We make drain survey equipment and sell it from a catalogue to contractors and water utilities. Their crews need a tethered crawler robot that drives a camera through sewers, and we expect to sell 150 a year.

1. It works in pipes of 600 to 900 mm, with the lens set from the van to within 20 mm of the pipe's centre line. After a change made with hand tools, the same machine also drives in 300 mm pipes, where the lens may sit off centre.
2. It goes down through a 600 mm manhole opening, hung by its tail with the tether unplugged.
3. It drives at 25 m/min or more, climbs 30°, pulls 150 N of tether drag on the level and turns on the spot.
4. It runs from our reel: 48 V DC, 280 W continuous, 9 A for moments, through a 7.5 mm tether with an aramid core. The reel's stop button cuts the supply. A dead crawler is dragged home with up to 500 N.
5. The camera looks all round the wall without ever having to unwind, and at least 120° either way from straight ahead. It gives 1080 lines and 8x zoom or more, carries its own light and puts a scale in the picture for sizing cracks. The driver also sees behind.
6. Protection is IP68, for 5 m of water, from -10 to 50 °C, and the window must not fog.
7. Somebody will stand on its deck: 800 N.
8. Mass is 27 kg at most.
9. A knock on the camera or a push against the pipe must not damage its drives.
10. The camera comes off for repair without opening the rest.

We have CNC mills and lathes, sheet metal work, welding, printing and an assembly room with an electronics bench. Regular suppliers cast, forge, mould, extrude, cut gears, heat-treat, plate, anodise and make circuit boards.

## Design

**What the pipe asks of wheels and lens**

I take 31 kg, or 304 N, as the working weight: 28.5 kg of crawler and 2.5 kg for water and mud. A 30° slope then pulls back with 152 N.

Large pipes call for large tyres: 250 mm across, on a 320 mm wheelbase, 423 mm wide over the tread. In a 600 mm pipe these tyres sit so that the centre line is 231 mm above the plane under them; at 900 mm it is 410 mm. The lens must therefore travel 180 mm.

Such wheels can't enter a 300 mm pipe. Adjustable axles would add joints to seal, so I put six small wheels of 140 mm on the axles and bolt the four large ones outboard of the end pairs. One M8 screw frees each large wheel, and six driven small wheels remain.

**Two motors, six wheels**

Each side is driven as one, so the crawler steers like a tank. Turning on the spot at a friction of 0.6 takes about 304 x 0.6 x 0.16 / 0.342 = 85 N a side, or 10.7 N m at the axles.

A geared motor is 151 mm long with its shaft, and won't fit crosswise between small wheels that start 67 mm from the middle. The two lie lengthwise, side by side, and turn the rear axles through 2:1 bevel gears. With 86:1 gearheads the total is 172:1, so 6500 rpm becomes 227°/s: 3.96 rad/s x 0.125 m = 0.495 m/s. Each side gives 12 N m rated and 21 N m peak. The slope needs 152 x 0.125 / 2 = 9.5 N m.

The other axles are driven by spur gears. A single idler between axles would need gears of 80 mm or more. With teeth and clearance that fills about 85 mm of a 92 mm chassis and leaves no room for a seal and screws. Nine equal gears of 40 mm a side do it instead, three on axles and six idlers. If one wheel takes all the peak torque, a tooth carries 21 / 0.02 = 1050 N. Over 8 mm of face at module 1.25 that is 1050 / (8 x 1.25 x 0.364) = 288 MPa, so the gears are case-hardened 16MnCr5.

The converter can't take current back on a descent. Two 10 ohm resistors, rated for 50 W each and switched at 26 V, absorb 2 x 26² / 10 = 135 W while they are on. The descent itself offers at most 152 x 0.5 = 76 W.

**Raising the camera without tilting it**

A single-stage mast with 180 mm of travel is longer than the 148 mm between deck and crown in a 300 mm pipe. A parallelogram folds flat and keeps the camera level. Its 285 mm arms swing from 6° to 62°, which moves the lens from 230 to 452 mm.

Two 50 N gas springs help to lift the head. I estimate its load at the lowest position at 11 N m, of which the springs take 2 x 50 x 0.076 = 7.6 N m. The drive has 15 N m rated and 25 N m at the current limit. A one-start worm drives the shaft; its lead angle, atan(1.5 / 18) = 4.8°, holds the arms without a brake. The bronze wheel sits on a tolerance ring that slips at 32 N m, so a blow puts no more than 32 / 0.024 = 1.33 kN on the teeth.

**Looking everywhere**

The camera rolls about the pipe's axis and its lens housing swings across that axis. A slip ring in the hollow spindle makes the roll endless, which a looped cable could not.

The roll drive turns the camera at 5000 / (112 x 106 / 14) = 5.9 rpm and gives 0.7 N m. I allow 0.15 N m for the lip seal. The swing has 0.45 N m, and I allow 0.2 N m for its two O-rings. Both allowances need measuring. Tolerance rings slip at 1.2 and 0.8 N m.

Ten 1 W LEDs in a horseshoe light the way ahead. Four spots turn with the lens, because a fixed lamp doesn't follow a sideways look. Two lasers 62 mm apart give the scale, and a foil heater keeps the window clear.

**Keeping water out**

Chassis, lift with lamp, and camera are three separate rooms, each filled with dry gas at 0.7 bar and watched by a pressure sensor. Filled at 20 °C, the gas still has 1.71 x 263 / 293 - 1.01 = 0.52 bar over the air outside at -10 °C. Five metres of water is 0.49 bar. Lids close on O-rings in milled grooves. Each axle has two lip seals back to back, one against grease and one against water.

**Metal for 150 a year**

The housings are milled from 6061 and anodised. Casting tools would serve only 150 sets a year, and the bearing seats would need milling anyway. Milling asks for open pockets with round corners, and for the seats of each gear train to be cut in one set-up.

Axles and shafts are 420 stainless, tempered, with the seal tracks of axles and spindle hardened. Links, handle and rails are laser-cut 304. The small tyres are moulded onto turned rims. Motors, worm set, bevel gears, large wheels, gas springs, connectors and the zoom block are bought.

With steel rims, solid small tyres, thicker hubs and a plain floor the crawler would weigh about 31 kg, 4 kg over the limit. Aluminium rims on the large wheels save 1.5 kg. Sixteen holes in the inner side of each small tyre save 0.3 kg in all, thinner small rims and wider bores in the large wheels' hubs 0.4 kg, and two pockets in the belly 0.2 kg. The pockets leave 6 mm of floor and keep clear of its screws.

**The tail and the tether**

A sleeve screws into the tail round the tether's plug and takes the pull. At its thinnest, 17.6 mm outside and 14 mm inside, 500 N gives 500 / 89 = 5.6 MPa. The handle is bolted to the lift base and tied to the tail by two welded stays, so the crawler hangs from it with the tether off.

**Leads to the head**

A floating plug under the lift's nose slides onto the chassis socket as the lift is pushed back 14 mm, so no loose lead is trapped there. From the lift an 8 mm hose carries leads and gas up the arm, sliding through a clip as the arms move.

**Assembly and service**

Axles and idlers go in from the sides and the covers close over them. Motors, converter and boards follow from above, then the deck lid. The lift is built separately and slid on; arms, head, camera and wheels follow, and handle and tether come last. One set screw releases the camera, which unplugs as it is drawn forward.

**Check against the brief**

- **Pipes:** met. The lens range of 230 to 452 mm covers 231 to 410 mm. On small wheels in a 300 mm pipe about 28 mm stays free above the lamp, with the lens about 60 mm above centre.
- **Manhole:** met for size. With the lift down the section is 423 x 293 mm, 515 mm corner to corner. I estimate 76 MPa in the handle against a yield of 215 MPa; a hanging test must confirm it.
- **Driving:** speed is met on the large wheels, at 29.7 m/min, and missed on the small ones, at 16.6. A 57:1 gearhead would mend that but leave 12 x 57 / 86 = 8 N m where the slope needs 9.5 on the large wheels, so I ask the buyer whether 16.6 m/min will do in 300 mm pipes; without a yes the drives must change before release. Torque is met for slope, turning and drag, since 24 / 0.125 = 192 N. Grip on slime is to be tested: the slope needs a friction of 0.58.
- **Supply:** to be tested. Full rated drive takes about 200 W and the rest 50 W before converter losses, which is close to 280 W. At peak the 24 V side draws 15 A, the 12 V side 3 A and the modem 4 W, 400 W in all. The 9 A limit is 432 W, which leaves 32 W for losses; unless the converter's data show so little, the drive boards' current limits must come down. The sleeve meets the 500 N pull; the potted plug is to be tested. So is the drag home: if the wheels skid because the dead motors are shorted, a 30° slope takes 152 + 0.6 x 304 x cos 30° + 150 = 460 N, tether drag included.
- **Camera:** met, with endless roll, ±135° of swing, 1080 lines, 10x zoom, lasers and a rear camera, whose view the handle partly hides; that camera must move outward if the driver can't see the way back past it. Brightness at 900 mm is to be tested.
- **Water, temperature and fogging:** to be tested, above all the axle seals, which hold the full 0.7 bar in air, and 1.71 x 323 / 293 - 1.01 = 0.88 bar at 50 °C. Plain lip seals usually take about 0.5 bar, so pressure-rated ones must be chosen.
- **Standing load:** met in lid and axles. With the lift off, a 60 mm heel on the lid's 4 mm middle gives 800 x 68 / 4 / 160 = 85 MPa, where 6061-T6 yields at 276. With the lift on, its arms lie over the deck, and a foot halfway along them gives 800 x 0.142 = 114 N m, past the 32 N m slip: the arms then sink about 5 mm, until the head's carrier rests on the lift base. Arms and shroud are to be tested under that load. With all the weight on two wheels, 550 N each, the axles see about 175 MPa; 420 stainless yields at 345 even when annealed. The M8 joints of the large wheels then carry 550 x 0.071 = 39 N m of bending. In the hubs, 40 mm outside and 32 mm inside, that gives 39 000 / 3710 = 11 MPa; the joints and the aluminium rims are to be tested.
- **Mass:** missed, at about 28.5 kg. The four large wheels are 4.8 kg of it, so the crew can carry them separately. Still, 1.5 kg must come off chassis, lift base and small tyres before release, with the standing load worked out again.
- **Knocks:** the slipping rings limit the load on all three camera drives; their settings are to be tested.
- **Camera removal:** met, by one set screw; the sealed socket keeps lift and lamp shut.

There is no parking brake. Gear friction and shorted motors only slow the crawler on a slope, so with the supply cut it may creep. I left the brake out to save length and mass, but a held tether can't stop a crawler that runs back towards people at the manhole. Each drive board therefore carries a relay that shorts its motor when the power goes. The relay's coil runs on 12 V, because rolling wheels can hold up the 24 V side. The slow creep that remains is to be tested on the slope; if the crawler doesn't come to rest, a brake must go in before release.

Three points are still open in the model: the drives, which must change unless the buyer accepts 16.6 m/min in 300 mm pipes, the axle seals, which must be rated for the pressure, and the last 1.5 kg, which has yet to come off.

design.py (build123d, millimetres) builds the pieces and their assembly, and ends with product, the parts list, where each made piece names the folder of its shop programs. Its other words: bodies: what moves as one, the first standing still; joins: how the copies of a body hold; joints: a tree, each at 0 in the pose drawn; loops: pins that close a linkage; couples: gears, screws, belts and cables; rolls: how it runs on the floor; cables: drawn only; order: each copy with the way it comes from, and how far; show: about six seconds of the product at work; along: threaded on before the wire is fixed; carries: the load of its use; yearly: how many are made in a year; spec: the ratings, loads, sizes and flows of such a product; drives: what moves each axis; tools: tool points with their payload. Part 1 of 4:

FILE: design.py
"""Tethered six-wheel sewer inspection crawler with four-bar lift, horseshoe lamp and two-axis camera."""

import math
from functools import cache

from build123d import *


# ---- Running gear. Chassis and lift base are measured from the centre of the middle axle; +x is forward, +y left.
TYRE_R, WHEEL_MID = 125, 171
AXLE_PITCH = 160
SIDES = (1, -1)
AXLES = (-AXLE_PITCH, 0, AXLE_PITCH)
GEAR_MODULE, GEAR_TEETH, GEAR_IN, GEAR_OUT, GEAR_HUB = 1.25, 32, 42.5, 50.5, 58
GEAR_PITCH = GEAR_MODULE * GEAR_TEETH
IDLERS = tuple(k * GEAR_PITCH for k in (-3, -2, -1, 1, 2, 3))
INNER_BEARING, IDLER_BEARING, OUTER_BEARING, INNER_SEAL = 35, 43.5, 60, 70  # the inner lip seal faces the grease, the outer one the water
WHEEL_SEAT, WEB_IN, WEB_OUT, HUB_OUT, AXLE_END = 81, 90, 96, 100, 95
JOURNAL, WHEEL_BORE, HUB_BODY, END_PLAY = 20, 16, 26, 0.2
STUD_COLLAR, STUD_END, WHEEL_GRIP, WHEEL_WASHER = 104, 120, 13, 4
GEAR_KEY, WHEEL_KEY, BEVEL_KEY, PINION_KEY = (43.5, 14), (82, 12), (10.5, 22), (4, 14)  # start, length; DIN 6885 A
SMALL_R, SMALL_RIM_R, SMALL_IN, SMALL_OUT, SMALL_LIP, SMALL_LUGS = 70, 43, 68, 114, 1, 24
SMALL_MID = (SMALL_IN + SMALL_OUT) / 2
HUB_CIRCLE, BOLT_CIRCLE, RIM_SHEET, TYRE_LUGS = 32, 68, 2, 24
HUB_FLANGE, HUB_FLOOR = WHEEL_MID - RIM_SHEET - 8, STUD_END + 5
WHEEL_TURN = {(-1, AXLE_PITCH): 2 * 360 / GEAR_TEETH}
SEAT = 0.01  # by which a bearing's seat is under its size, or over it where the ring slides in
PRESS, SLIP, KEY_FIT, BACKLASH, FINE_BACKLASH, WORM_BACKLASH = 0.02, 0.04, 0.03, 0.06, 0.07, 0.12

# ---- Chassis
REAR, FRONT, HALF, BELLY, DECK = -197, 189, 52, -44, 48
LID_SEAT, LID_FRONT, LID_HALF = 42, 140, 50
BAY_REAR, BAY_FRONT, BAY_HALF, FLOOR = -188.5, 130, 34, -32
GEAR_FLOOR, GEAR_ROOM = 42, 45
COVER_OUT, COVER_LONG, COVER_HIGH, BOSS_OUT = 58, 188, 37, 80.3
RAIL_Z, RAIL_THICK = 31, 3
LID_SCREWS = [(130 - 75 * k, 45 * s) for s in SIDES for k in range(5)]
RAIL_SCREWS = [(x, RAIL_Z) for x in (36, -36, -108)]
COVER_SCREWS = [(108, RAIL_Z), *[(x, -RAIL_Z) for x in (-108, -36, 36, 108)], *[(x, z) for x in (-181, 181) for z in (-26, 26)]]
COVER_DOWELS, JACK_THREADS = ([(s * x, -RAIL_Z) for s in (-1, 1)] for x in (144, 165))
GREASE_ROOMS, GREASE_LONG = [s * k * GEAR_PITCH for s in SIDES for k in (1.5, 2.5)], 26  # in the covers, between the idlers
VALVE = (83, 17)
SOCKET_Z, SOCKET_SCREWS = 17, [(-13, -15), (13, -15)]
SOCKET_NOSE, SOCKET_FLAT = 16.8, 7.4  # the flat clocks the front socket in its plate
BELLY_POCKET, BELLY_HALF, BELLY_DEEP = (135, 175), 38, 27  # lightens the solid nose, and drains by itself
FLOOR_POCKETS, FLOOR_DEEP = [(-80, 10), (48, 106)], 6  # lighten the floor from below, clear of its threads

# ---- Wheel drives and electronics bay
BEVEL_MODULE, BEVEL_TEETH, BEVEL_FACE, BEVEL_SEAT = 1.5, (16, 32), 8, (8, INNER_BEARING)
MOTOR_Y, MOTOR_FACE, MOTOR_LONG, MOTOR_SHAFT, PILOT_HIGH = 16.5, -103.5, 130, 21, 1.5
BRACKET_THICK, BRACKET_TOP, BRACKET_FOOT, BRACKET_TOE = 26, 20, 10, -158
PINION_SHANK, PINION_BEARINGS, PINION_SCREW = 14, (30.6, 42.7), 22  # from the apex of the cones
NEEDLE_SEAT, PILOT_SEAT = 19.97, 20  # R6 for drawn cups in aluminium
BRACKET_SCREWS, BRACKET_DOWEL, PULL_DOWEL = [(-144, 0), (-110, 0)], [(-153, 0)], 6
BRAKE_X, BRAKE_Y, BRAKE_LEADS, BRAKE_HIGH = 26.5, 7, 12.5, 3.2  # screws of the brake resistors; from the screw to the leads
CONVERTER_X, CONVERTER_LONG, CONVERTER_EAR, CONVERTER_SCREWS = -35, 94, 3, [(x, y) for x in (-51, 51) for y in (-24, 24)]
MODEM_X, MODEM_LONG, MODEM_HIGH, MODEM_SCREWS = -93, 50, 10, [(-19, s * MOTOR_Y) for s in SIDES]
FUSE_X, FUSE_SCREW, FUSE_EAR = -124.5, [(0, 17.5)], 2.5
PCB, SPACER = 1.6, 3
DRIVE_BOARD, DRIVE_HOLES, DRIVE_BOARDS = (78, 27), [(-35, -9.5), (35, 9.5)], [(77, 14.5), (77, -14.5)]
CONTROL_BOARD, CONTROL_X, POST = (98, 62), 77, 45
CONTROL_HOLES = [(x, y) for x in (-44.5, 44.5) for y in (-26, 26)]
DRIVE_PLUGS = {"motor": (-18, 0), "supply": (-29.5, 4), "signal": (23.5, -9), "encoder": (34.5, -2.5), "brake": (11.5, -9)}
LIFT_PLUGS = DRIVE_PLUGS | {"nose": (20, 2), "head": (20, 9.5)}
RELAY, RELAY_AT = (14, 13, 9.5), (22, 6)  # on each drive board, beside the thermal pad
CONTROL_PLUGS = {"supply": (-38, 12), "modem": (-38, -2), "rear lamp": (-38, -14), "left drive": (12, 24), "right drive": (12, -24), "lift": (33, 9), "camera": (33, -9)}

# ---- Tail
TAIL_END, TAIL_HALF, TAIL_LOW, TAIL_HIGH, TAIL_FLANGE = -262, 25, -22, 32, 6
TAIL_SCREWS = [(y, z) for y in (-40, 40) for z in (-12, 14)]
TAIL_EYES = [(-11, 19), (11, 19)]  # rear camera and lamp
SLEEVE_D, SLEEVE_LONG, SLEEVE_STUB, BOOT_LONG, TETHER = 23, 77.5, 13, 165, 7.5
PLUG_FACE, PLUG_BACK, PLUG_SPIGOT = -10.2, 14, 8.5  # of the tether's socket and plug, from the tail's end
BOOT_BORE = [(11.3, 0), (11.3, 24), (TETHER / 2, BOOT_LONG - 12), (TETHER / 2, BOOT_LONG)]
HANDLE_FOOT, HANDLE_EYE, HANDLE_BORE = (32, 13), 33, SLEEVE_D + 1
HANDLE_THICK, HANDLE_WIDE, HANDLE_BEND, HANDLE_SCREWS = 5, 13, 7, [(-10.5, 61), (10.5, 61)]
STAY_HIGH, STAY_END, STAY_SCREWS = 11, TAIL_END + 19, [(TAIL_END + x, 0) for x in (5.5, 13.5)]

# ---- Lift base
SOLE_TOP, BASE_REAR, BASE_HALF, BASE_TOP, BARREL_R = 52, -187, 30, 100, 31
FLANK_TOP, BARREL_SLOPE, BARREL_FLAT, BARREL_FLAT_WIDE = 94, 54, (25, 50), 10  # the slope in front of the barrel, and the flats above it: from and to an angle
LEDGE, RIDGE_HALF, RIDGE_TOP, RIDGE_FRONT, SADDLE = 73, 18, 93, 162, 103
NOSE_REAR, NOSE_FRONT, NOSE_HALF, NOSE_TOP, NOSE_BORE = 193, 221, 28, 58, 208.5
NOSE_SCREWS = [(x, 20 * s) for s in SIDES for x in (199.5, 214)]
NOSE_FACE, PLUG_SLEEVE = NOSE_REAR + 0.2, (15.9, 19, 5)  # the plug floats in a rubber sleeve
PLUG_BODY, PLUG_LUG, PLUG_PLATE, PLUG_SCREWS = 11.9, 3, 2, [(15.5 * s, -4) for s in SIDES]  # a plate keeps the plug in and clocks it
FOOT_Y = 26.5
FOOT_SCREWS = [(x, FOOT_Y * s) for s in SIDES for x in (181, 103, 23, -33)]
FOOT_PINS, LIFT_SLIDE = [(-161, FOOT_Y * s) for s in SIDES], 14  # the lift slides back so far, onto the front socket
SOLE_SCREWS = [*[(x, 25.5 * s) for s in SIDES for x in (-140, -50, 50, 140)], (-181, 0), (172, 0)]
CLAMP_X, CLAMP_Y, CLAMP_SCREWS, CLAMP_TOP, CLAMP_SINK = -181, 45, (68, 79), 86, 2
ROOM_REAR, ROOM_FRONT, ROOM_HALF, DUCT_Z = -172, 157, 18, 65.5
LIFT_BOARD_X, SOLE_PAD, GLAND_AT = 102, 57, (-52, 5)

# ---- Lift: a parallelogram of arms and links, a worm drive and two gas springs
PIVOT, ARM, LIFT, LIFT_LOW, LIFT_HIGH = (-107, 106), 285, 57, 6, 62
LINK_OFFSET, LINK_BOW, LINK_THICK = (54, -40), 22.5, 4
LINK_PIVOT = (PIVOT[0] + LINK_OFFSET[0], PIVOT[1] + LINK_OFFSET[1])
ARM_IN, ARM_THICK, ARM_HUB, ARM_TIP, SQUARE = 35, 6, 25, 10, 11
ARM_KNEE, ARM_KNEE_R, ARM_RISE, ARM_FALL = (50, 31.3), 200, 7, 5.2
SHROUD_THICK = 2  # stiff enough for the tumbler
SHROUD_SCREWS, SHROUD_ENDS, SHROUD_NOTCH, CLIP_AT, CLIP_Z = (-38, 38, 92, 148), (-46, 198), -28, 120, -GLAND_AT[1]  # along the arm's back, from its knee
HOSE, HOSE_OFF, ELBOW_KNEE, ELBOW_LEG, GLAND_LONG, GLAND_THREAD = 8, -10.5, 9, 14, 12, 14
STRUT_FOOT, STRUT_HEAD, STRUT_Y, STRUT_TUBE, STRUT_EYE = (-8, 67), (254, 4), 26.5, 146, 7
STRUT_SCREWS = [(-22, 67 + 10 * k) for k in range(3)]
WORM_MODULE, WORM_TEETH, WORM_D, WORM_LONG = 1.5, 32, 18, 26
WORM_Z = PIVOT[1] - (WORM_D + WORM_MODULE * WORM_TEETH) / 2
WORM_LEAD, WORM_TIP, WORM_ROOT = math.pi * WORM_MODULE, WORM_D + 2 * WORM_MODULE, WORM_D - 2.5 * WORM_MODULE
CRADLE_REAR, CRADLE_FRONT, CRADLE_HALF, CRADLE_HIGH, LIFT_FLANGE = -30, 31, 17.5, 14, 8  # from the worm's middle
WORM_SHIM, WORM_SET_SCREW = 0.5, 20  # the shim between front bearing and flange is chosen to take out the end float
WORM_BEARINGS = (-27, CRADLE_FRONT - WORM_SHIM - 6)
CRADLE_SCREWS, CRADLE_DOWELS = ([(x, 14.5 * s) for s in SIDES for x in places] for places in ((-24, 18), (-3,)))
FLANGE_SCREWS = [(14 * s, z) for s in SIDES for z in (-10.5, 10.5)]
LIFT_SHAFT, LIFT_BEARING, LIFT_SEAL, SEAL_LEAD, WHEEL_FACE, WHEEL_HUB = 15, 17, 22.6, 1.5, 6, 10
LIFT_CLUTCH, CLUTCH_FLANGE, CLUTCH_PLAY, CIRCLIP = (25, 27), 30, 0.1, (23.9, 1.2)  # the worm wheel slips on a tolerance ring if the head is struck

# ---- Head, measured from the camera's axis at the back of the lamp
HEAD_PIVOT = (-67, 31)
HEAD_LINK = (HEAD_PIVOT[0] + LINK_OFFSET[0], HEAD_PIVOT[1] + LINK_OFFSET[1])
CARRIER_REAR, CARRIER_TOP, CARRIER_LOW, CHIN, BROW, HATCH_X, HEAD_GLAND_Z = -70, 42, -26, -38, 32, -44, -2
HATCH_SCREWS, CARRIER_SCREW = [(HATCH_X, 17 * s) for s in SIDES], (-63, -19)
LAMP_SCREWS = [(25.5 * s, z) for s in SIDES for z in (18, -33)]
LAMP_Z, LAMP_R, LAMP_THICK, FACE_THICK, LAMP_FLOOR = -15, 87, 19, 5, 7
LED_CIRCLE, LED_STEP, LED_COUNT, LAMP_WIRE_Z = 67, 24.5, 10, -28.5
LED_PORT, LED_SINK = 17, 2.5
LED_LEAD, LED_LEAD_ANGLE, LED_GROOVE = 0.7, 30, 0.75  # the O-rings enter the ports from behind, over a lead-in
CREST, CREST_SCREWS, LOCK_X = (8, 17), [(12.5, s * y) for s in SIDES for y in (24, 38)], 4
SOCKET_MOUTH, SOCKET_STEP, SOCKET_BORES = 12, -2, (26, 24)  # the camera's O-ring passes the lock screw in the wider bore
LAMP_PLUG = (0, -38)

# ---- Camera
CAMERA_R, BACK_X, FORK_X, BARREL_END, BRIDGE_BEVEL, SWING_X, FORK_END = 46.5, 31, 35, 68, 6.5, 123, 165  # swing axis in the middle of the lens housing
FORK_IN, FORK_OUT, CHEEK_OUT, FACET, CHEEK_ROOM, CAP_X, PLUG_AT, BOSS_AT = 27.5, 34, 44, 41, 38.5, 87, (60, -10), (64, 5)
CHEEK_HALF, CHEEK_NOSE, CHEEK_TIP, NOSE_BLEND = 31, (130, 145), 35.5, 6
CHEEK_SCREWS, TIP_SCREWS = [(x, z) for x in (47, 72) for z in (-27, 27)], [(x, z) for x in (151, 159) for z in (-20, 20)]
BACK_SCREWS = [(27.5 * s, z) for s in SIDES for z in (-32.5, 32.5)]
FINE_MODULE, FINE_WIDE, PINION_TEETH, SWING_TEETH, IDLER_TEETH = 0.6, 3.5, 20, 40, 42
ROTATE_MODULE, ROTATE_TEETH, ROTATE_SHIFT, ROTATE_BACKLASH = 0.4, (14, 106), 0.3, 0.05
ROTATE_Z, ROTATE_GEAR_X, PLATE_X, PLATE_THICK = ROTATE_MODULE * sum(ROTATE_TEETH) / 2, 37.5, 41.5, 2.5
ROTATE_CLUTCH, SWING_CLUTCH, MOTOR_PILOT = (17, 19), (8, 10), 7  # the gears slip on tolerance rings if the camera is struck
CAMERA_BEARINGS, CAMERA_BEARING_WIDE, NUT_X = (18.5, 27), 7, 34  # angular contact, back to back
POSTS, POST_DOWELS = ([(s * y, z) for s in SIDES] for y, z in ((19, 22), (22.5, 16.5)))
GUARD_X, GUARD_D, GUARD_SCREWS = LAMP_THICK + FACE_THICK + 0.7, 62, range(30, 360, 60)
SWING_IDLERS = [(SWING_X - FINE_MODULE * (SWING_TEETH + IDLER_TEETH) / 2 - k * FINE_MODULE * IDLER_TEETH, 0) for k in (0, 1)]
SWING_DROP, SWING_GEAR_Y, SWING_LONG = 2.5 * 360 / IDLER_TEETH, 34.4, 54
TRUNNION, BUSH_D, BUSH_LONG, CABLE_SPIGOT, MAGNET_AT = 15, 20, 3, (13, 5), (-24, 12)
SWING_RANGE, STOP_R, STOP_FLOOR = 135, 22, 25.2
CAMERA_BOARD, CAMERA_BOARD_X, CAMERA_HOLES, CAMERA_WIRE = (52, 37), 88, [(-15, -15), (22.5, 15)], (55, 9)
CAMERA_PLUGS = {"slip ring": (-22.5, 0), "rotate": (-22.5, 11.5), "swing": (-22.5, -11.5), "lens": (22.5, -1)}
LENS_R, LENS_HALF, LENS_REAR, LENS_FLOOR, BEZEL_X, BEZEL_END, GLASS_X = 42, 27, -44, -34, 8, 38, 27  # from the swing axis
WINDOW_D, WINDOW_THICK, WINDOW_BORE, WINDOW_THREAD, RING_LONG = 40, 3, 31, 42, 6.5
BEZEL_SCREWS = [(23 * s, z) for s in SIDES for z in (-12, 12)]
SPOTS, LASERS = [(17 * s, z) for s in SIDES for z in (-26, 26)], [(0, -31), (0, 31)]
ZOOM_SCREWS, THERMISTOR_AT = [(-8, 0), (8, 0)], (-8, -8, 17)

# ---- Standard sizes
PITCH = {2: 0.4, 2.5: 0.45, 3: 0.5, 4: 0.7, 5: 0.8, 6: 1, 8: 1.25, 10: 1.5, 12: 1.75, 14: 1.5, 16: 1.5, 20: 1.5}
CLEARANCE = {2: 2.4, 2.5: 2.9, 3: 3.4, 4: 4.5, 5: 5.5, 6: 6.6, 8: 9}
CAP_HEAD = {2: 3.8, 2.5: 4.5, 3: 5.5, 4: 7, 5: 8.5, 6: 10}
BUTTON_HEAD = {3: 5.7, 4: 7.6, 8: 14}
KEY_SIZE = {2: 1.5, 2.5: 2, 3: 2.5, 4: 3, 5: 4, 6: 5, 8: 4}
GROOVE = {1.2: (1.65, 0.9), 1.5: (2, 1.15), 2: (2.7, 1.5)}  # O-ring cord: width and depth of its groove


# ---------------------------------------------------------------- sketches and features

PLANES = {"X": Plane.YZ, "Y": Plane.XZ, "Z": Plane.XY}
WAYS = {"X": Vector(1, 0, 0), "Y": Vector(0, 1, 0), "Z": Vector(0, 0, 1)}


def polar(r, angle, about=(0, 0)):
    return (about[0] + r * math.cos(math.radians(angle)), about[1] + r * math.sin(math.radians(angle)))


def circle_of(d, count, start=0):
    return [polar(d / 2, start + 360 * k / count) for k in range(count)]


def moved(points, u, v=0):
    return [(a + u, b + v) for a, b in points]


def path(corners, closed=True):
    """Lines through (u, v); a third number rounds that corner, or chamfers it if negative."""
    points, runs = [Vector(*c[:2]) for c in corners], []
    for k, (c, p) in enumerate(zip(corners, points)):
        if len(c) < 3:
            runs.append((p, None, p))
            continue
        a, b = (points[k - 1] - p).normalized(), (points[(k + 1) % len(points)] - p).normalized()
        half = math.radians(a.get_angle(b)) / 2
        back = c[2] / math.tan(half) if c[2] > 0 else -c[2]
        runs.append((p + a * back, p + (a + b).normalized() * (c[2] / math.sin(half) - c[2]) if c[2] > 0 else None, p + b * back))
    edges = []
    for k, (start, middle, end) in enumerate(runs):
        if (end - start).length > 1e-6:
            edges.append(Edge.make_line(start, end) if middle is None else Edge.make_three_point_arc(start, middle, end))
        if (closed or k + 1 < len(runs)) and ((following := runs[(k + 1) % len(runs)][0]) - end).length > 1e-6:
            edges.append(Edge.make_line(end, following))
    return Wire(edges)


def outline(*corners):
    turning = sum(a[0] * b[1] - a[1] * b[0] for a, b in zip(corners, corners[1:] + corners[:1]))
    return Sketch() + Face(path(corners if turning > 0 else corners[::-1]))


def rect(u0, u1, v0, v1, r=0):
    return outline(*[(u, v, r) if r else (u, v) for u, v in ((u0, v0), (u1, v0), (u1, v1), (u0, v1))])


def discs(d, *centres):
    with BuildSketch(mode=Mode.PRIVATE) as sketch:
        with Locations(*(centres or [(0, 0)])):
            Circle(d / 2)
    return sketch.sketch


def slot(a, b, width):
    with BuildSketch(mode=Mode.PRIVATE) as sketch:
        with Locations(((a[0] + b[0]) / 2, (a[1] + b[1]) / 2)):
            SlotCenterToCenter(math.dist(a, b), width, rotation=math.degrees(math.atan2(b[1] - a[1], b[0] - a[0])))
    return sketch.sketch


def arc_slot(a, middle, b, width):
    with BuildSketch(mode=Mode.PRIVATE) as sketch:
        SlotArc(Edge.make_three_point_arc(a, middle, b), width)
    return sketch.sketch


def hexagon(flats):
    return outline(*circle_of(flats / math.cos(math.radians(30)), 6))


def rounded(sketch, radius, where=lambda v: True):
    face = sketch.face()
    return Sketch() + face.fillet_2d(radius, [v for v in face.vertices() if where(v)])


def grown(sketch, by):
    face = Face(sketch.face().outer_wire().offset_2d(by))
    return Sketch() + (face if face.normal_at().Z > 0 else -face)


def d_shape(d, flat):
    """A round with one flat, so far from the centre."""
    return rounded(discs(d) - rect(flat, d, -d, d), 0.1 * d + 0.5, lambda v: v.X > 0)


def teeth(module, count, backlash, shift=0):
    """Involute teeth of 20 degrees, the first one on +x."""
    edges = []
    flank = tooth_flank(module, count, backlash, shift)
    for k in range(count):
        turn = 360 * k / count
        up, down = [polar(r, turn - a) for r, a in flank], [polar(r, turn + a) for r, a in flank[::-1]]
        edges += [Edge.make_three_point_arc(*up), Edge.make_line(up[-1], down[0]), Edge.make_three_point_arc(*down)]
        edges.append(Edge.make_line(down[-1], polar(flank[0][0], turn + 360 / count - flank[0][1])))
    return Sketch() + Face(Wire(edges))


def tooth_flank(module, count, backlash, shift=0):
    """Radius and half angle of a tooth at its root, middle and tip."""
    pitch = module * count / 2
    base = pitch * math.cos(math.radians(20))
    involute = lambda r: math.tan(t := math.acos(min(base / r, 1))) - t
    thick = module * (math.pi / 2 + 2 * shift * math.tan(math.radians(20))) - backlash
    half = lambda r: math.degrees(thick / (2 * pitch) + involute(pitch) - involute(r))
    return [(r, half(r)) for r in (pitch + (shift + height) * module for height in (-1.25, 0, 1))]


def pad(sketch, axis, a, b, edge=0, ends=(0, 1), mode=Mode.ADD):
    """Extrudes a sketch from a to b along an axis; edge chamfers the rim of its low (0) and high (1) end."""
    faces = (Pos(WAYS[axis] * min(a, b)) * (PLANES[axis] * sketch)).faces()
    solids = [Solid.extrude(face, WAYS[axis] * abs(b - a)) for face in faces]
    if edge:
        rims = lambda solid: [e for k in ends for e in solid.faces().sort_by(getattr(Axis, axis))[-k].outer_wire().edges()]
        solids = [solid.chamfer(edge, None, rims(solid)) for solid in solids]
    add(solids, mode=mode)


def pocket(sketch, axis, a, b):
    pad(sketch, axis, a, b, mode=Mode.SUBTRACT)


def spun(*corners, arc=360):
    """The solid that a half section (r, z) sweeps about z."""
    return Solid.revolve((Plane.XZ * outline(*corners)).face(), arc, Axis.Z)


def turn(*corners, mode=Mode.ADD):
    revolve(Plane.XZ * outline(*corners), Axis.Z, mode=mode)


def spots(axis, way, level, points):
    """Places on a face that looks along way * axis, with z out of it."""
    origins = [PLANES[axis].from_local_coords(p) + WAYS[axis] * level for p in points]
    return [Location(Plane(o, x_dir=(1, 0, 0) if axis == "Z" else (0, 0, 1), z_dir=WAYS[axis] * way)) for o in origins]


def both(level, points):
    """Places on the left face, then on the right."""
    return [place for s in SIDES for place in spots("Y", s, s * level, points)]


def sink(places, *section):
    tool = spun(*section)
    add([place * tool for place in places], mode=Mode.SUBTRACT)


def bored(places, d, depth, lead=0):
    mouth = [(d / 2 + lead, 0), (d / 2, -lead)] if lead else [(d / 2, 0)]
    sink(places, (0, 0), *mouth, (d / 2, -depth), (0, -depth))


def drilled(places, d, depth):
    sink(places, (0, 0), (d / 2, 0), (d / 2, -depth), (0, -depth - 0.3 * d))


def thread_depth(m, grip):
    return math.ceil(2 * (grip + 1.5 * PITCH[m])) / 2


def tapped(places, m, grip):
    """A blind thread for a screw that enters so far, with its tap drill below."""
    thread, core = thread_depth(m, grip), (m - PITCH[m]) / 2
    deep = thread + 2 * PITCH[m]
    sink(places, (0, 0), (m / 2, 0), (m / 2, -thread), (core, -thread), (core, -deep), (0, -deep - 0.6 * core))


def cleared(places, m, depth):
    bored(places, CLEARANCE[m], depth)


def counterbored(places, m, depth, room):
    """The places lie under the heads; room is the counterbore's height above them."""
    head, shank = math.ceil(2 * CAP_HEAD[m] + 1) / 4, CLEARANCE[m] / 2
    sink(places, (0, room), (head, room), (head, 0), (shank, 0), (shank, -depth), (0, -depth))


def countersunk(places, m, depth):
    head, shank = 1.12 * m, CLEARANCE[m] / 2
    sink(places, (0, 0), (head, 0), (shank, shank - head), (shank, -depth), (0, -depth))


def groove(opening, land, cord, axis, level, way):
    """An O-ring groove round an opening, in the face at level that looks along way * axis."""
    wide, deep = GROOVE[cord]
    pocket(grown(opening, land + wide) - grown(opening, land), axis, level, level - way * deep)


def keyway(start, length, radius, wide=5, deep=3):
    """A closed keyway on +x of a shaft along z."""
    pocket(slot((0, start + wide / 2), (0, start + length - wide / 2), wide - PRESS), "X", radius - deep, radius + 1)


def hub_keyway(bore, a, b, wide=5, deep=2.3):
    pocket(rect(0, bore / 2 + deep, -(wide + KEY_FIT) / 2, (wide + KEY_FIT) / 2), "Z", a, b)


def on_x(x=0, y=0, z=0, way=1):
    return spots("X", way, x, [(y, z)])[0]


def on_y(s, x=0, y=0, z=0):
    return spots("Y", s, s * y, [(x, z)])[0]


# ---------------------------------------------------------------- openings that a housing, its cover and its seal share

BAY = rect(BAY_REAR, BAY_FRONT, -BAY_HALF, BAY_HALF, 8.5)
GEAR_CASE = slot((-AXLE_PITCH, 0), (AXLE_PITCH, 0), GEAR_ROOM)
TAIL_ROOM = rect(-19, 19, TAIL_LOW + 6, TAIL_HIGH - 6, 6.5)
BASE_ROOM = rect(ROOM_REAR, ROOM_FRONT, -ROOM_HALF, ROOM_HALF, 8.5)
NOSE_ROOM = discs(14.5, (NOSE_BORE, 0))
PLUG_SEAT = rect(-21, 21, -12, 12, 4.2)
HEAD_ROOM = rect(-19, 19, CHIN + 6, BROW - 6, 8.5)
HATCH = discs(20, (HATCH_X, 0))
LED_ANGLES = [-90 + LED_STEP * (k - (LED_COUNT - 1) / 2) for k in range(LED_COUNT)]
LEDS = [polar(LED_CIRCLE, a, (0, LAMP_Z)) for a in LED_ANGLES]
LAMP_ROOM = rounded(arc_slot(LEDS[0], (0, LAMP_Z - LED_CIRCLE), LEDS[-1], 19) + rect(-16, 16, LAMP_Z - LED_CIRCLE, LAMP_WIRE_Z + 4), 6, lambda v: abs(abs(v.X) - 16) < 0.01)
LAMP_BOARD_SCREWS = [(-10.5, -48), (10.5, -66), *[polar(73, -90 + k * LED_STEP, (0, LAMP_Z)) for k in (-4, -2, 2, 4)]]
FACE_SCREWS = [*[polar(81.5, -90 + k * LED_STEP, (0, LAMP_Z)) for k in (-3, -1, 1, 3)], *[(s * y, z) for s in SIDES for y, z in ((39, -23), (53, 23))]]
BARREL_ROOM = rect(-28, 28, -38, 38, 22)
CHEEK_CASE = rect(44, SWING_X + 14, -20.5, 20.5, 14)
FORK_CORNERS = rect(FORK_END - 12, FORK_END + 1, -50, 50) - rect(100, FORK_END, -38, 38, 12)
LENS_ROOM = rect(-17, 17, -33, 33, 12)
WINDOW_ROOM = discs(WINDOW_BORE)
STOP_TRACK = arc_slot(polar(STOP_R, -SWING_RANGE - 2), (STOP_R, 0), polar(STOP_R, SWING_RANGE + 2), 5)  # its ends stop the swing
SWING_MOTOR = polar(FINE_MODULE * (IDLER_TEETH + PINION_TEETH) / 2, 180 + SWING_DROP, SWING_IDLERS[1])
SWING_MOTOR_SCREWS = moved([(0, -6.5), (0, 6.5)], *SWING_MOTOR)
ROTATE_MOTOR_SCREWS = [(-10, ROTATE_Z), (10, ROTATE_Z)]


# ---------------------------------------------------------------- chassis

def make_chassis():
    with BuildPart() as chassis:
        pad(outline((-HALF, DECK, -1), (-HALF, BELLY, -5), (HALF, BELLY, -5), (HALF, DECK, -1)), "X", REAR, FRONT)
        pocket(rect(REAR, LID_FRONT, -HALF, HALF), "Z", LID_SEAT, DECK)
        pocket(BAY, "Z", FLOOR, DECK)
        pocket(rect(*BELLY_POCKET, -BELLY_HALF, BELLY_HALF, 8.5), "Z", BELLY, BELLY + BELLY_DEEP)
        for ends in FLOOR_POCKETS:
            pocket(rect(*ends, -BELLY_HALF, BELLY_HALF, 8.5), "Z", BELLY, BELLY + FLOOR_DEEP)
        groove(BAY, 2, 2, "Z", LID_SEAT, 1)
        tapped(spots("Z", 1, LID_SEAT, LID_SCREWS), 4, 6.5)
        tapped(spots("Z", 1, LID_SEAT, [(CLAMP_X, s * CLAMP_Y) for s in SIDES]), 4, 6)
        tapped(spots("Z", 1, DECK, [p for p in FOOT_SCREWS if p[0] > LID_FRONT]), 4, 6)
        for s in SIDES:  # gear cases
            pocket(GEAR_CASE, "Y", s * GEAR_FLOOR, s * HALF)
            pad(discs(18.5, *[(x, 0) for x in IDLERS]), "Y", s * GEAR_FLOOR, s * IDLER_BEARING)
            groove(GEAR_CASE, 1.3, 1.5, "Y", s * HALF, s)
        bored(both(GEAR_FLOOR, [(x, 0) for x in AXLES]), 28 + SEAT, GEAR_FLOOR - INNER_BEARING + END_PLAY, 0.4)  # bearing 6902
        bored(both(GEAR_FLOOR, [(x, 0) for x in AXLES]), 24, GEAR_FLOOR - BAY_HALF)
        bored(both(IDLER_BEARING, [(x, 0) for x in IDLERS]), 15 - PRESS, IDLER_BEARING - BAY_HALF + 3)
        tapped(both(HALF, COVER_SCREWS + RAIL_SCREWS), 4, 7)
        drilled(both(HALF, COVER_DOWELS), 4 - PRESS, 7)
        tapped(spots("Z", 1, FLOOR, BRACKET_SCREWS), 5, 6)  # floor threads
        drilled(spots("Z", 1, FLOOR, BRACKET_DOWEL), PULL_DOWEL - PRESS, 7)
        floor = moved(CONVERTER_SCREWS, CONVERTER_X) + moved(CONTROL_HOLES, CONTROL_X) + [(BRAKE_X, s * BRAKE_Y) for s in SIDES]
        tapped(spots("Z", 1, FLOOR, floor + [p for at in DRIVE_BOARDS for p in moved(DRIVE_HOLES, *at)]), 3, 6)
        bored([on_x(FRONT, 0, SOCKET_Z)], 20, FRONT - BAY_FRONT)
        bored([on_x(FRONT, 0, SOCKET_Z)], 27, 3)
        bored([on_x(FRONT - 3, 0, SOCKET_Z)], 22, 9, 0.5)  # seat of the socket's O-ring
        tapped(spots("X", 1, FRONT, SOCKET_SCREWS), 3, 5)
        tapped(spots("X", 1, FRONT, [(s * y, z) for s in SIDES for y, z in ((35, 18), (21, -26))]), 4, 6)  # accessory threads
        tapped(spots("X", 1, FRONT, [(s * 31, -14) for s in SIDES]), 6, 7)
        bored([on_x(REAR, 0, 8, -1)], 24, BAY_REAR - REAR)
        tapped(spots("X", -1, REAR, TAIL_SCREWS), 4, 6)
    return chassis.part


def make_deck_lid():
    with BuildPart() as lid:
        pad(rect(REAR, LID_FRONT - 0.2, -LID_HALF, LID_HALF, 2), "Z", LID_SEAT, DECK, 0.8, [1])
        pad(grown(BAY, -0.2), "Z", LID_SEAT - 6, LID_SEAT, 0.8, [0])  # register
        pocket(rect(BAY_REAR + 6, BAY_FRONT - 6, -21, 21, 8.5), "Z", LID_SEAT - 6, DECK - 4)
        counterbored(spots("Z", 1, DECK - 2.5, LID_SCREWS), 4, 3.5, 2.5)
        cleared(spots("Z", 1, DECK, [(CLAMP_X, s * CLAMP_Y) for s in SIDES]), 4, DECK - LID_SEAT)
        tapped(spots("Z", 1, DECK, [p for p in FOOT_SCREWS if p[0] < LID_FRONT]), 4, 6)
        for x, y in FOOT_PINS:
            pocket(slot((x - 0.5, y), (x + LIFT_SLIDE + 0.5, y), 5.2), "Z", DECK - 7.5, DECK)
    return lid.part


def make_left_cover():
    with BuildPart() as cover:
        pad(rect(-COVER_LONG, COVER_LONG, -COVER_HIGH, COVER_HIGH, 6), "Y", HALF, COVER_OUT, 0.8, [1])
        pad(discs(44, *[(x, 0) for x in AXLES]), "Y", COVER_OUT, BOSS_OUT, 1, [1])
        for x in GREASE_ROOMS:  # room for grease; the lands beside it keep the idler pins in
            pocket(rect(x - GREASE_LONG / 2, x + GREASE_LONG / 2, -12, 12, 8.5), "Y", HALF, HALF + 3)
        bored(spots("Y", -1, HALF, [(x, 0) for x in AXLES]), 37 + SEAT, OUTER_BEARING + 9 - HALF, 0.6)  # bearing 6904
        bored(spots("Y", 1, BOSS_OUT, [(x, 0) for x in AXLES]), 30, BOSS_OUT - INNER_SEAL, 0.6)  # lip seals 20x30 and the land that stops them
        bored(spots("Y", 1, BOSS_OUT, [(x, 0) for x in AXLES]), 27, BOSS_OUT - HALF)
        bored(spots("Y", 1, COVER_OUT, JACK_THREADS), 4, COVER_OUT - HALF)  # M4, to jack the cover off its dowels
        counterbored(spots("Y", 1, COVER_OUT - 3, COVER_SCREWS), 4, 3, 3)
        cleared(spots("Y", 1, COVER_OUT, RAIL_SCREWS), 4, COVER_OUT - HALF)
        bored(spots("Y", 1, COVER_OUT, COVER_DOWELS), 4 + SLIP, COVER_OUT - HALF)
        bored(spots("Y", 1, COVER_OUT, [VALVE]), 6, COVER_OUT - HALF)  # M6
    return cover.part


def make_right_cover():
    with BuildPart() as cover:
        add(make_left_cover())
        mirror(about=Plane.XZ, mode=Mode.REPLACE)
    return cover.part


def make_side_rail():
    with BuildPart() as rail:
        pad(rect(-172, 68, -9, 6, 3), "Z", 0, RAIL_THICK)
        cleared(spots("Z", 1, RAIL_THICK, [(x, 0) for x, _ in RAIL_SCREWS]), 4, RAIL_THICK)
    return rail.part


def make_socket_plate():
    with BuildPart() as plate:
        pad(outline((-20, -21, 5), (20, -21, 5), (24, SOCKET_Z, 30), (20, DECK - 5, 6), (-20, DECK - 5, 6), (-24, SOCKET_Z, 30)), "Z", 0, 3)
        pocket(Pos(0, SOCKET_Z) * Rot(0, 0, 90) * d_shape(SOCKET_NOSE + 0.2, SOCKET_FLAT + 0.1), "Z", 0, 3)
        cleared(spots("Z", 1, 3, SOCKET_SCREWS), 3, 3)
    return plate.part


def make_motor_bracket():
    back, foot = MOTOR_FACE - BRACKET_THICK, FLOOR + BRACKET_FOOT
    with BuildPart() as bracket:
        pad(rect(back, MOTOR_FACE, 0.1 - BAY_HALF, BAY_HALF - 0.1), "Z", FLOOR, BRACKET_TOP)
        pad(outline((BRACKET_TOE, -18), (back, -18, 10.5), (back, -30), (MOTOR_FACE, -30), (MOTOR_FACE, 30), (back, 30), (back, 18, 10.5), (BRACKET_TOE, 18)), "Z", FLOOR, foot)
        for s in SIDES:
            bored([on_x(MOTOR_FACE, s * MOTOR_Y)], NEEDLE_SEAT, BRACKET_THICK)  # two needle bearings HK1412
            bored([on_x(MOTOR_FACE, s * MOTOR_Y)], PILOT_SEAT, PILOT_HIGH + 0.2, 0.4)
            cleared(spots("X", 1, MOTOR_FACE, moved(circle_of(26, 4, 45), s * MOTOR_Y)), 3, BRACKET_THICK)
        cleared(spots("Z", 1, foot, BRACKET_SCREWS), 5, BRACKET_FOOT)
        bored(spots("Z", 1, BRACKET_TOP, BRACKET_SCREWS[1:]), 9, BRACKET_TOP - foot)
        bored(spots("Z", 1, foot, BRACKET_DOWEL), PULL_DOWEL + SLIP, BRACKET_FOOT)
        tapped(spots("Z", 1, BRACKET_TOP, moved(MODEM_SCREWS, MODEM_X) + moved(FUSE_SCREW, FUSE_X)), 3, 6)
    return bracket.part


# ---------------------------------------------------------------- axles and wheels; z is the distance from the robot's middle

def axle(driven):
    seat, stub = (17 + PRESS) / 2, (WHEEL_BORE - SLIP) / 2
    inner = [(0, INNER_BEARING), (7.5, INNER_BEARING, -0.5)]
    if driven:
        clip, start = BEVEL_SEAT[0] - 0.05, (15 - SLIP) / 2
        inner = [(0, clip - 4), (start, clip - 4, -0.5), (start, clip - 1.35), (6, clip - 1.35), (6, clip), (start, clip), (start, INNER_BEARING), (7.5, INNER_BEARING)]
    with BuildPart() as shaft:
        turn(*inner, (7.5, GEAR_FLOOR), (seat, GEAR_FLOOR, -0.3), (seat, GEAR_HUB), (11.5, GEAR_HUB), (11.5, OUTER_BEARING), (JOURNAL / 2, OUTER_BEARING),
             (JOURNAL / 2, WHEEL_SEAT, -0.3), (stub, WHEEL_SEAT), (stub, AXLE_END, -0.5), (0, AXLE_END))
        keyway(*GEAR_KEY, 8.5)
        keyway(*WHEEL_KEY, WHEEL_BORE / 2)
        if driven:
            keyway(*BEVEL_KEY, 7.5)
        tapped([Pos(0, 0, AXLE_END)], 8, WHEEL_GRIP)
    return shaft.part


def axle_journals():
    """The diameters that bearings, gear and seals sit on: (d, from, to, inside)."""
    return [(15, INNER_BEARING, GEAR_FLOOR, False), (17 + PRESS, GEAR_FLOOR, GEAR_HUB, False), (JOURNAL, OUTER_BEARING, WHEEL_SEAT, False)]


def make_rear_axle():
    return axle(driven=True)


def make_plain_axle():  # in the middle and in front
    return axle(driven=False)


def make_axle_gear():
    with BuildPart() as gear:
        pad(teeth(GEAR_MODULE, GEAR_TEETH, BACKLASH), "Z", GEAR_IN, GEAR_OUT)
        pad(discs(27), "Z", GEAR_OUT, GEAR_HUB, 0.5, [1])
        bored([Pos(0, 0, GEAR_HUB)], 17, GEAR_HUB - GEAR_IN, 0.5)
        hub_keyway(17, GEAR_IN, GEAR_HUB)
    return gear.part


def make_idler_gear():
    with BuildPart() as gear:
        pad(teeth(GEAR_MODULE, GEAR_TEETH, BACKLASH), "Z", GEAR_IN, GEAR_OUT)
        bored([Pos(0, 0, GEAR_OUT)], 28 - SEAT, GEAR_OUT - IDLER_BEARING, 0.5)  # bearing 6902
        bored([Pos(0, 0, GEAR_OUT)], 25, GEAR_OUT - GEAR_IN)
    return gear.part


def make_idler_pin():
    with BuildPart() as pin:
        turn((0, BAY_HALF + 0.5), (7.5, BAY_HALF + 0.5, -0.5), (7.5, GEAR_OUT), (9.25, GEAR_OUT), (9.25, HALF - 0.3, -0.3), (0, HALF - 0.3))
        drilled(spots("Z", -1, BAY_HALF + 0.5, [(0, 0)]), 9, 12)
    return pin.part


def make_small_rim():
    inner, outer = SMALL_IN - SMALL_LIP, SMALL_OUT + SMALL_LIP
    with BuildPart() as rim:
        turn((HUB_BODY / 2, WEB_IN), (38, WEB_IN, 3), (40.5, inner), (SMALL_RIM_R, inner), (SMALL_RIM_R, outer), (40.5, outer), (38, WEB_OUT, 3), (HUB_BODY / 2, WEB_OUT, -0.5))
        bored(spots("Z", 1, WEB_OUT, circle_of(HUB_CIRCLE, 3, 60)), 3, WEB_OUT - WEB_IN)  # M3
    return rim.part


def make_small_tyre():
    root, half = SMALL_R - 5, SMALL_OUT - SMALL_MID
    lug = spun((SMALL_RIM_R + 3, -half), (SMALL_R, -half), (SMALL_R, 5, 26), (51, half), (SMALL_RIM_R + 3, half), arc=11)
    with BuildPart() as tyre:
        turn((SMALL_RIM_R, -half), (root, -half), (root, 3, 22), (48, half), (SMALL_RIM_R, half))
        with PolarLocations(0, SMALL_LUGS, 2):
            add(lug)
        pocket(discs(12, *circle_of(108, 16)), "Z", -half, 0)  # cores in the inner side save rubber
    return tyre.part


def make_wheel_hub():
    bore, body = WHEEL_BORE / 2, (HUB_BODY - SLIP) / 2
    with BuildPart() as hub:
        turn((bore, WHEEL_SEAT, -0.2), (body, WHEEL_SEAT, -0.5), (body, WEB_OUT), (21, WEB_OUT), (21, HUB_OUT, -0.5), (bore, HUB_OUT))
        hub_keyway(WHEEL_BORE, WHEEL_SEAT, HUB_OUT)
        countersunk(spots("Z", 1, HUB_OUT, circle_of(HUB_CIRCLE, 3, 60)), 3, HUB_OUT - WEB_OUT)
        bored(spots("Z", 1, HUB_OUT, circle_of(HUB_CIRCLE, 3)), 4.3, HUB_OUT - WEB_OUT)  # for the extension hub's dowels
    return hub.part


def make_wheel_stud():
    """Clamps an end axle's small wheel, and centres the large one. It is set into the axle with high-strength thread lock at 18 N m, and so stays when the wheel screw (12 N m) is undone."""
    tip, pilot, stub = AXLE_END - WHEEL_GRIP, AXLE_END + 0.5, (WHEEL_BORE - SLIP) / 2
    with BuildPart() as stud:
        turn((0, tip), (4, tip, -1), (4, pilot - 2.5), (3.1, pilot - 2.5), (3.1, pilot), (stub, pilot, -0.5), (stub, HUB_OUT), (11, HUB_OUT), (11, STUD_COLLAR, -0.3), (stub, STUD_COLLAR), (stub, STUD_END, -0.5), (0, STUD_END))  # M8
        for s in SIDES:  # spanner flats, 19 across
            pocket(rect(-8, 8, s * 9.5, s * 12), "Z", HUB_OUT, STUD_COLLAR)
        tapped([Pos(0, 0, STUD_END)], 8, WHEEL_GRIP)
    return stud.part


def make_extension_hub():
    seat, nose, bore, recess = WHEEL_MID - RIM_SHEET, WHEEL_MID + 14, WHEEL_BORE / 2, STUD_COLLAR + 0.5
    with BuildPart() as hub:
        turn((11.5, HUB_OUT), (20, HUB_OUT, -0.5), (20, HUB_FLANGE, 4), (43, HUB_FLANGE, -0.5), (43, seat, -1), (19.9, seat), (19.9, nose, -1), (16, nose), (16, HUB_FLOOR),
             (bore, HUB_FLOOR), (bore, recess, -0.5), (11.5, recess))
        drilled(spots("Z", -1, HUB_OUT, circle_of(HUB_CIRCLE, 3)), 4 - PRESS, 9.2)
        cleared(spots("Z", 1, seat, circle_of(BOLT_CIRCLE, 4)), 8, seat - HUB_FLANGE)
    return hub.part


# ---------------------------------------------------------------- tail

def make_tail_housing():
    with BuildPart() as tail:
        pad(rect(-46, 46, TAIL_LOW, TAIL_HIGH, 8), "X", REAR - TAIL_FLANGE, REAR)
        pad(rect(-TAIL_HALF, TAIL_HALF, TAIL_LOW, TAIL_HIGH, 8), "X", TAIL_END, REAR - TAIL_FLANGE, 1.5, [0])
        pocket(TAIL_ROOM, "X", TAIL_END + 18, REAR)
        groove(TAIL_ROOM, 1.5, 1.5, "X", REAR, 1)
        cleared(spots("X", -1, REAR - TAIL_FLANGE, TAIL_SCREWS), 4, TAIL_FLANGE)
        bored([on_x(TAIL_END, way=-1)], 20, 18)  # M20 x 1.5
        bored([on_x(TAIL_END, way=-1)], 20.6, 3, 0.4)  # seat of the sleeve's O-ring
        bored(spots("X", -1, TAIL_END, TAIL_EYES), 12, 18)  # M12
        tapped(both(TAIL_HALF, STAY_SCREWS), 4, 7)
    return tail.part


def make_tether_sleeve():
    """Screws into the tail round the keyed plug, and backs out through the handle's eye; its inner shoulder presses the plug onto its O-ring and takes the tether's pull."""
    r, end = SLEEVE_D / 2, SLEEVE_LONG + SLEEVE_STUB
    with BuildPart() as sleeve:
        turn((7, -10, -0.4), (10, -10, -1.2), (10, -3), (8.8, -3), (8.8, 0), (r, 0), (r, SLEEVE_LONG, -0.5), (6.85, SLEEVE_LONG), (6.85, SLEEVE_LONG + 3), (8, SLEEVE_LONG + 3), (8, end, -1.2), (4.25, end), (4.25, PLUG_BACK), (7, PLUG_BACK))
        for s in SIDES:  # flats to grip, 19 across
            pocket(rect(s * 9.5, s * 14, -8, 8), "Z", 16, 64)
    return sleeve.part


def make_boot_collar():
    with BuildPart() as collar:
        turn((8.35, 0, -0.6), (16, 0, -0.5), (16, 9, -0.5), (12, 9), (12, 23), (12.8, 23), (12.8, 24), (11, 30), (5.5, 30, -0.5), (5.5, 18.5), (7.25, 18.5), (7.25, 14.5), (8, 14.5),
             (8, 3), (8.35, 3))  # M16 x 1.5 behind the seat of its O-ring
    return collar.part


def make_cable_boot():
    with BuildPart() as boot:
        turn((17, 0, 2), (18, 22, 60), (6.5, BOOT_LONG, 1.5), *BOOT_BORE[::-1])
    return boot.part


HANDLE_EYE_X = TAIL_END - SLEEVE_LONG + 0.5 + HANDLE_THICK / 2
HANDLE_LINE = [(BASE_REAR - HANDLE_THICK / 2, 54), (BASE_REAR - HANDLE_THICK / 2, 82), (-309, 48), (HANDLE_EYE_X, 26), (HANDLE_EYE_X, -HANDLE_EYE / 2)]
STAY_Y, STAY_WELD = TAIL_HALF + HANDLE_THICK / 2, HANDLE_EYE_X + 24  # the brake can't fold so deep a U, so the stays are welded to ears
EAR_LINE = [(STAY_WELD, STAY_Y), (HANDLE_EYE_X, STAY_Y), (HANDLE_EYE_X, -STAY_Y), (STAY_WELD, -STAY_Y)]


def strip(line, thick, radius):
    """The edge view of a strip that is bent along a middle line, with that inside radius."""
    sides = []
    for way in SIDES:
        run = [(Vector(*b) - Vector(*a)).normalized() for a, b in zip(line, line[1:])]
        across = [Vector(-t.Y, t.X) * (way * thick / 2) for t in run]
        corners = [tuple(Vector(*line[0]) + across[0])[:2]]
        for p, a, b, n, m in zip(line[1:], run, run[1:], across, across[1:]):
            inside = a.cross(b).Z * way > 0
            corners.append((*tuple(Vector(*p) + (n + m) / (1 + a.dot(b)))[:2], radius if inside else radius + thick))
        sides.append([*corners, tuple(Vector(*line[-1]) + across[-1])[:2]])
    return outline(*sides[0], *sides[1][::-1])


def make_tow_handle():
    """A bar from the lift base to the eye, whose ears take the stays."""
    half, foot, low = HANDLE_WIDE / 2, HANDLE_LINE[0][1], HANDLE_LINE[-1][1]
    with BuildPart() as handle:
        pad(strip(HANDLE_LINE, HANDLE_THICK, HANDLE_BEND), "Y", -half, half)
        pad(rect(-HANDLE_FOOT[0] / 2, HANDLE_FOOT[0] / 2, foot, foot + HANDLE_FOOT[1], 3), "X", BASE_REAR - HANDLE_THICK, BASE_REAR)
        pad(rect(low, -low, low, -low, 7), "X", HANDLE_EYE_X - HANDLE_THICK / 2, HANDLE_EYE_X + HANDLE_THICK / 2)
        pad(strip(EAR_LINE, HANDLE_THICK, HANDLE_BEND), "Z", -STAY_HIGH / 2, STAY_HIGH / 2)
        cleared(spots("X", 1, BASE_REAR, HANDLE_SCREWS), 4, HANDLE_THICK)
        bored([on_x(HANDLE_EYE_X + HANDLE_THICK / 2)], HANDLE_BORE, HANDLE_THICK)
    return handle.part


def make_handle_stay():
    """Two of them tie the handle's eye to the tail, so that it carries the robot with the tether off."""
    half = STAY_HIGH / 2
    with BuildPart() as stay:
        pad(outline((STAY_WELD, -half), (STAY_END, -half, 3), (STAY_END, half, 3), (STAY_WELD, half)), "Z", 0, HANDLE_THICK)
        cleared(spots("Z", 1, HANDLE_THICK, STAY_SCREWS), 4, HANDLE_THICK)
    return stay.part

# ---------------------------------------------------------------- lift base

def make_lift_base():
    x, z = PIVOT
    toe, brow = (polar(BARREL_R, angle, PIVOT) for angle in BARREL_FLAT)
    slope = lambda level: (toe[0] + (toe[1] - level) / math.tan(math.radians(BARREL_SLOPE)), level, 6.5)
    flank = outline((BASE_REAR, SOLE_TOP), (NOSE_REAR, SOLE_TOP), (NOSE_REAR, NOSE_TOP), (NOSE_FRONT, NOSE_TOP), (NOSE_FRONT, LEDGE), (109, LEDGE, 30), (44, 79, 12), (4, 59, 12), (-16, 59, 4),
                    (-16, FLANK_TOP, 2), slope(FLANK_TOP), toe, PIVOT, (x, BASE_TOP), (BASE_REAR, BASE_TOP))
    flank = rounded(flank + (discs(2 * BARREL_R, PIVOT)), 6.5, lambda v: abs(math.dist((v.X, v.Y), PIVOT) - BARREL_R) < 0.01 and v.Y < z)
    with BuildPart() as base:
        pad(flank, "Y", -BASE_HALF, BASE_HALF)
        pad(outline((toe[0], 56), (RIDGE_FRONT, 56), (RIDGE_FRONT, RIDGE_TOP, 1.5), (50, RIDGE_TOP, 50), (-36, SADDLE - 1, 50), slope(SADDLE - 1), toe), "Y", -RIDGE_HALF, RIDGE_HALF)
        pad(outline((toe[0], 80), (46.5, 80), (46.5, RIDGE_TOP), (43, RIDGE_TOP + 2), (-36, SADDLE, 50), slope(SADDLE), toe), "Y", -14, 14)
        for s in SIDES:
            pocket(rect(FOOT_SCREWS[0][0], NOSE_FRONT, s * NOSE_HALF, s * BASE_HALF), "Z", SOLE_TOP, LEDGE)  # from the front screw's slot on, so that no fin is left
            pocket(slot((-139, 65), (-71, 65), 4.5), "Y", s * (BASE_HALF - 1), s * BASE_HALF)
            pocket(outline(toe, (toe[0], brow[1]), brow), "Y", s * (BASE_HALF - BARREL_FLAT_WIDE), s * BASE_HALF)
            pocket(rect(BASE_REAR - 5, CLAMP_X + 6.2, DECK - 5, CLAMP_TOP + 0.2, 2.2), "Y", s * (BASE_HALF - CLAMP_SINK), s * BASE_HALF)
        for u, v in FOOT_SCREWS:
            pocket(slot((u, v), (u, 1.3 * v), 8.4), "Z", SOLE_TOP, SADDLE)
        for u, v in FOOT_PINS:
            pocket(slot((u, v), (u, 1.3 * v), 8.4), "Z", SOLE_TOP, LEDGE)
        # rooms for worm, wheel, motor and board
        pocket(rect(ROOM_REAR, -60, -ROOM_HALF, ROOM_HALF, 6.5), "Z", SOLE_TOP, WORM_Z + CRADLE_HIGH)
        pocket(rect(-74, ROOM_FRONT, -15, 15, 6.5), "Z", SOLE_TOP, RIDGE_TOP - 4)
        pocket(rect(-74, -36, -15, 15, 8.5), "Z", SOLE_TOP, SADDLE - 6)
        pocket(rect(x, -60, -11, 11), "Z", SOLE_TOP, SADDLE - 6)
        pocket(rect(x - 28, x + 28, -11, 11, 8.2), "Z", SOLE_TOP, z)
        sink([on_y(1, x, 0, z)], (0, -11), (28, -11, 8.2), (28, 11, 8.2), (0, 11))
        bored(both(BASE_HALF, [PIVOT]), 24 - SEAT, BASE_HALF - LIFT_BEARING, 0.5)  # bearing 6802 and its seal
        bored([on_y(1, x, BASE_HALF, z)], 21, 2 * BASE_HALF)
        tapped(spots("Z", -1, WORM_Z + CRADLE_HIGH, moved(CRADLE_SCREWS, x)), 3, 7)
        drilled(spots("Z", -1, WORM_Z + CRADLE_HIGH, moved(CRADLE_DOWELS, x)), 3.1, 5.5)
        tapped(spots("Z", -1, SOLE_TOP, SOLE_SCREWS), 3, 4)
        tapped(both(BASE_HALF, [LINK_PIVOT]), 5, 5.8)
        tapped(both(BASE_HALF, STRUT_SCREWS), 3, 5)
        tapped(both(BASE_HALF - CLAMP_SINK, [(CLAMP_X, v) for v in CLAMP_SCREWS]), 3, 5)
        tapped(spots("X", -1, BASE_REAR, HANDLE_SCREWS), 4, 7)
        bored(spots("Z", 1, SADDLE, [GLAND_AT]), GLAND_THREAD, 6)  # M14 x 1.5
        pocket(NOSE_ROOM, "Z", NOSE_TOP, LEDGE - 3)
        bored([on_x(NOSE_FRONT, 0, DUCT_Z)], 6.75, NOSE_FRONT - ROOM_FRONT)
        bored([on_x(NOSE_FRONT, 0, DUCT_Z)], 8, 9)  # M8, for the valve that fills base, hose and lamp
        counterbored(spots("Z", 1, LEDGE - 9, NOSE_SCREWS), 4, 6, 9)
    return base.part


def make_sole_plate():
    with BuildPart() as sole:
        pad(rect(BASE_REAR, FRONT - 3, -BASE_HALF, BASE_HALF, 1), "Z", DECK, SOLE_TOP)
        pad(rect(LIFT_BOARD_X - 42, LIFT_BOARD_X + 42, -14.5, 14.5, 3), "Z", SOLE_TOP, SOLE_PAD)  # heat pad
        groove(BASE_ROOM, 1, 1.5, "Z", SOLE_TOP, 1)
        cleared(spots("Z", 1, SOLE_TOP, FOOT_SCREWS), 4, SOLE_TOP - DECK)
        bored(spots("Z", 1, SOLE_TOP, FOOT_PINS), 5 - PRESS, SOLE_TOP - DECK)
        countersunk(spots("Z", -1, DECK, SOLE_SCREWS), 3, SOLE_TOP - DECK)
        tapped(spots("Z", 1, SOLE_PAD, moved(DRIVE_HOLES, LIFT_BOARD_X)), 3, 5.4)
    return sole.part


def make_nose_block():
    shield = lambda inset: outline((inset - NOSE_HALF, NOSE_TOP - 2 * inset), (inset - NOSE_HALF, SOCKET_Z - NOSE_HALF + inset, NOSE_HALF - inset),
                                   (NOSE_HALF - inset, SOCKET_Z - NOSE_HALF + inset, NOSE_HALF - inset), (NOSE_HALF - inset, NOSE_TOP - 2 * inset))
    with BuildPart() as nose:
        pad(shield(0), "X", NOSE_FACE, NOSE_FRONT, 1.2, [1])
        pocket(rounded(shield(5.5), 4, lambda v: v.Y > 40), "X", NOSE_FRONT - 1.5, NOSE_FRONT)
        pocket(NOSE_ROOM, "Z", SOCKET_Z - 9, NOSE_TOP)  # cable way
        groove(NOSE_ROOM, 1.2, 1.5, "Z", NOSE_TOP, 1)
        pocket(Pos(0, SOCKET_Z) * PLUG_SEAT, "X", NOSE_FACE, NOSE_FACE + PLUG_PLATE)
        tapped(spots("X", -1, NOSE_FACE + PLUG_PLATE, moved(PLUG_SCREWS, 0, SOCKET_Z)), 2.5, 6)
        bored([on_x(NOSE_FACE + PLUG_PLATE, 0, SOCKET_Z, -1)], PLUG_SLEEVE[1] - 0.6, PLUG_SLEEVE[2], 0.4)
        bored([on_x(NOSE_FACE, 0, SOCKET_Z, -1)], 11, NOSE_BORE - NOSE_FACE)
        tapped(spots("Z", 1, NOSE_TOP, NOSE_SCREWS), 4, 6)
    return nose.part


def make_plug_plate():  # keeps the nose plug in when the lift is drawn off; the notch takes the plug's lug
    notch = rect(-PLUG_LUG / 2 - 0.15, PLUG_LUG / 2 + 0.15, 0, PLUG_SLEEVE[0] / 2 + 0.5)
    with BuildPart() as plate:
        pad(grown(PLUG_SEAT, -0.2) - discs(PLUG_BODY + 0.9) - notch, "Z", 0, PLUG_PLATE)
        countersunk(spots("Z", -1, 0, PLUG_SCREWS), 2.5, PLUG_PLATE)
    return plate.part


def make_base_clamp():
    back = BASE_HALF - CLAMP_SINK
    with BuildPart() as clamp:
        pad(outline((-6, SOLE_TOP + 0.2), (6, SOLE_TOP + 0.2), (6, CLAMP_TOP, 2.2), (-6, CLAMP_TOP, 2.2)), "Y", back, back + 3)
        pad(rect(-6, 6, DECK, SOLE_TOP + 4), "Y", BASE_HALF, BASE_HALF + 3)
        pad(rect(-6, 6, BASE_HALF, CLAMP_Y + 4.5), "Z", DECK, DECK + 4)
        countersunk(spots("Y", 1, back + 3, [(0, z) for z in CLAMP_SCREWS]), 3, 3)
        cleared(spots("Z", 1, DECK + 4, [(0, CLAMP_Y)]), 4, 4)
    return clamp.part


def make_worm_cradle():
    with BuildPart() as cradle:
        pad(rect(CRADLE_REAR, CRADLE_FRONT, -CRADLE_HALF, CRADLE_HALF), "Z", -CRADLE_HIGH, CRADLE_HIGH)
        bored([on_x(CRADLE_FRONT)], 22 - SEAT, CRADLE_FRONT - WORM_BEARINGS[0], 0.5)
        bored([on_x(CRADLE_FRONT)], 17, CRADLE_FRONT - CRADLE_REAR)
        pocket(rect(-20, WORM_SET_SCREW + 3, -7.5, 7.5, 3.2), "Z", 7, CRADLE_HIGH)  # for the wheel, and for the key of the worm's set screw
        cleared(spots("Z", 1, CRADLE_HIGH, CRADLE_SCREWS), 3, 2 * CRADLE_HIGH)
        drilled(spots("Z", 1, CRADLE_HIGH, CRADLE_DOWELS), 3 - PRESS, 5.7)
        tapped(spots("X", 1, CRADLE_FRONT, FLANGE_SCREWS), 3, 4)
    return cradle.part


LIFT_MOTOR_SCREWS = circle_of(22, 2)
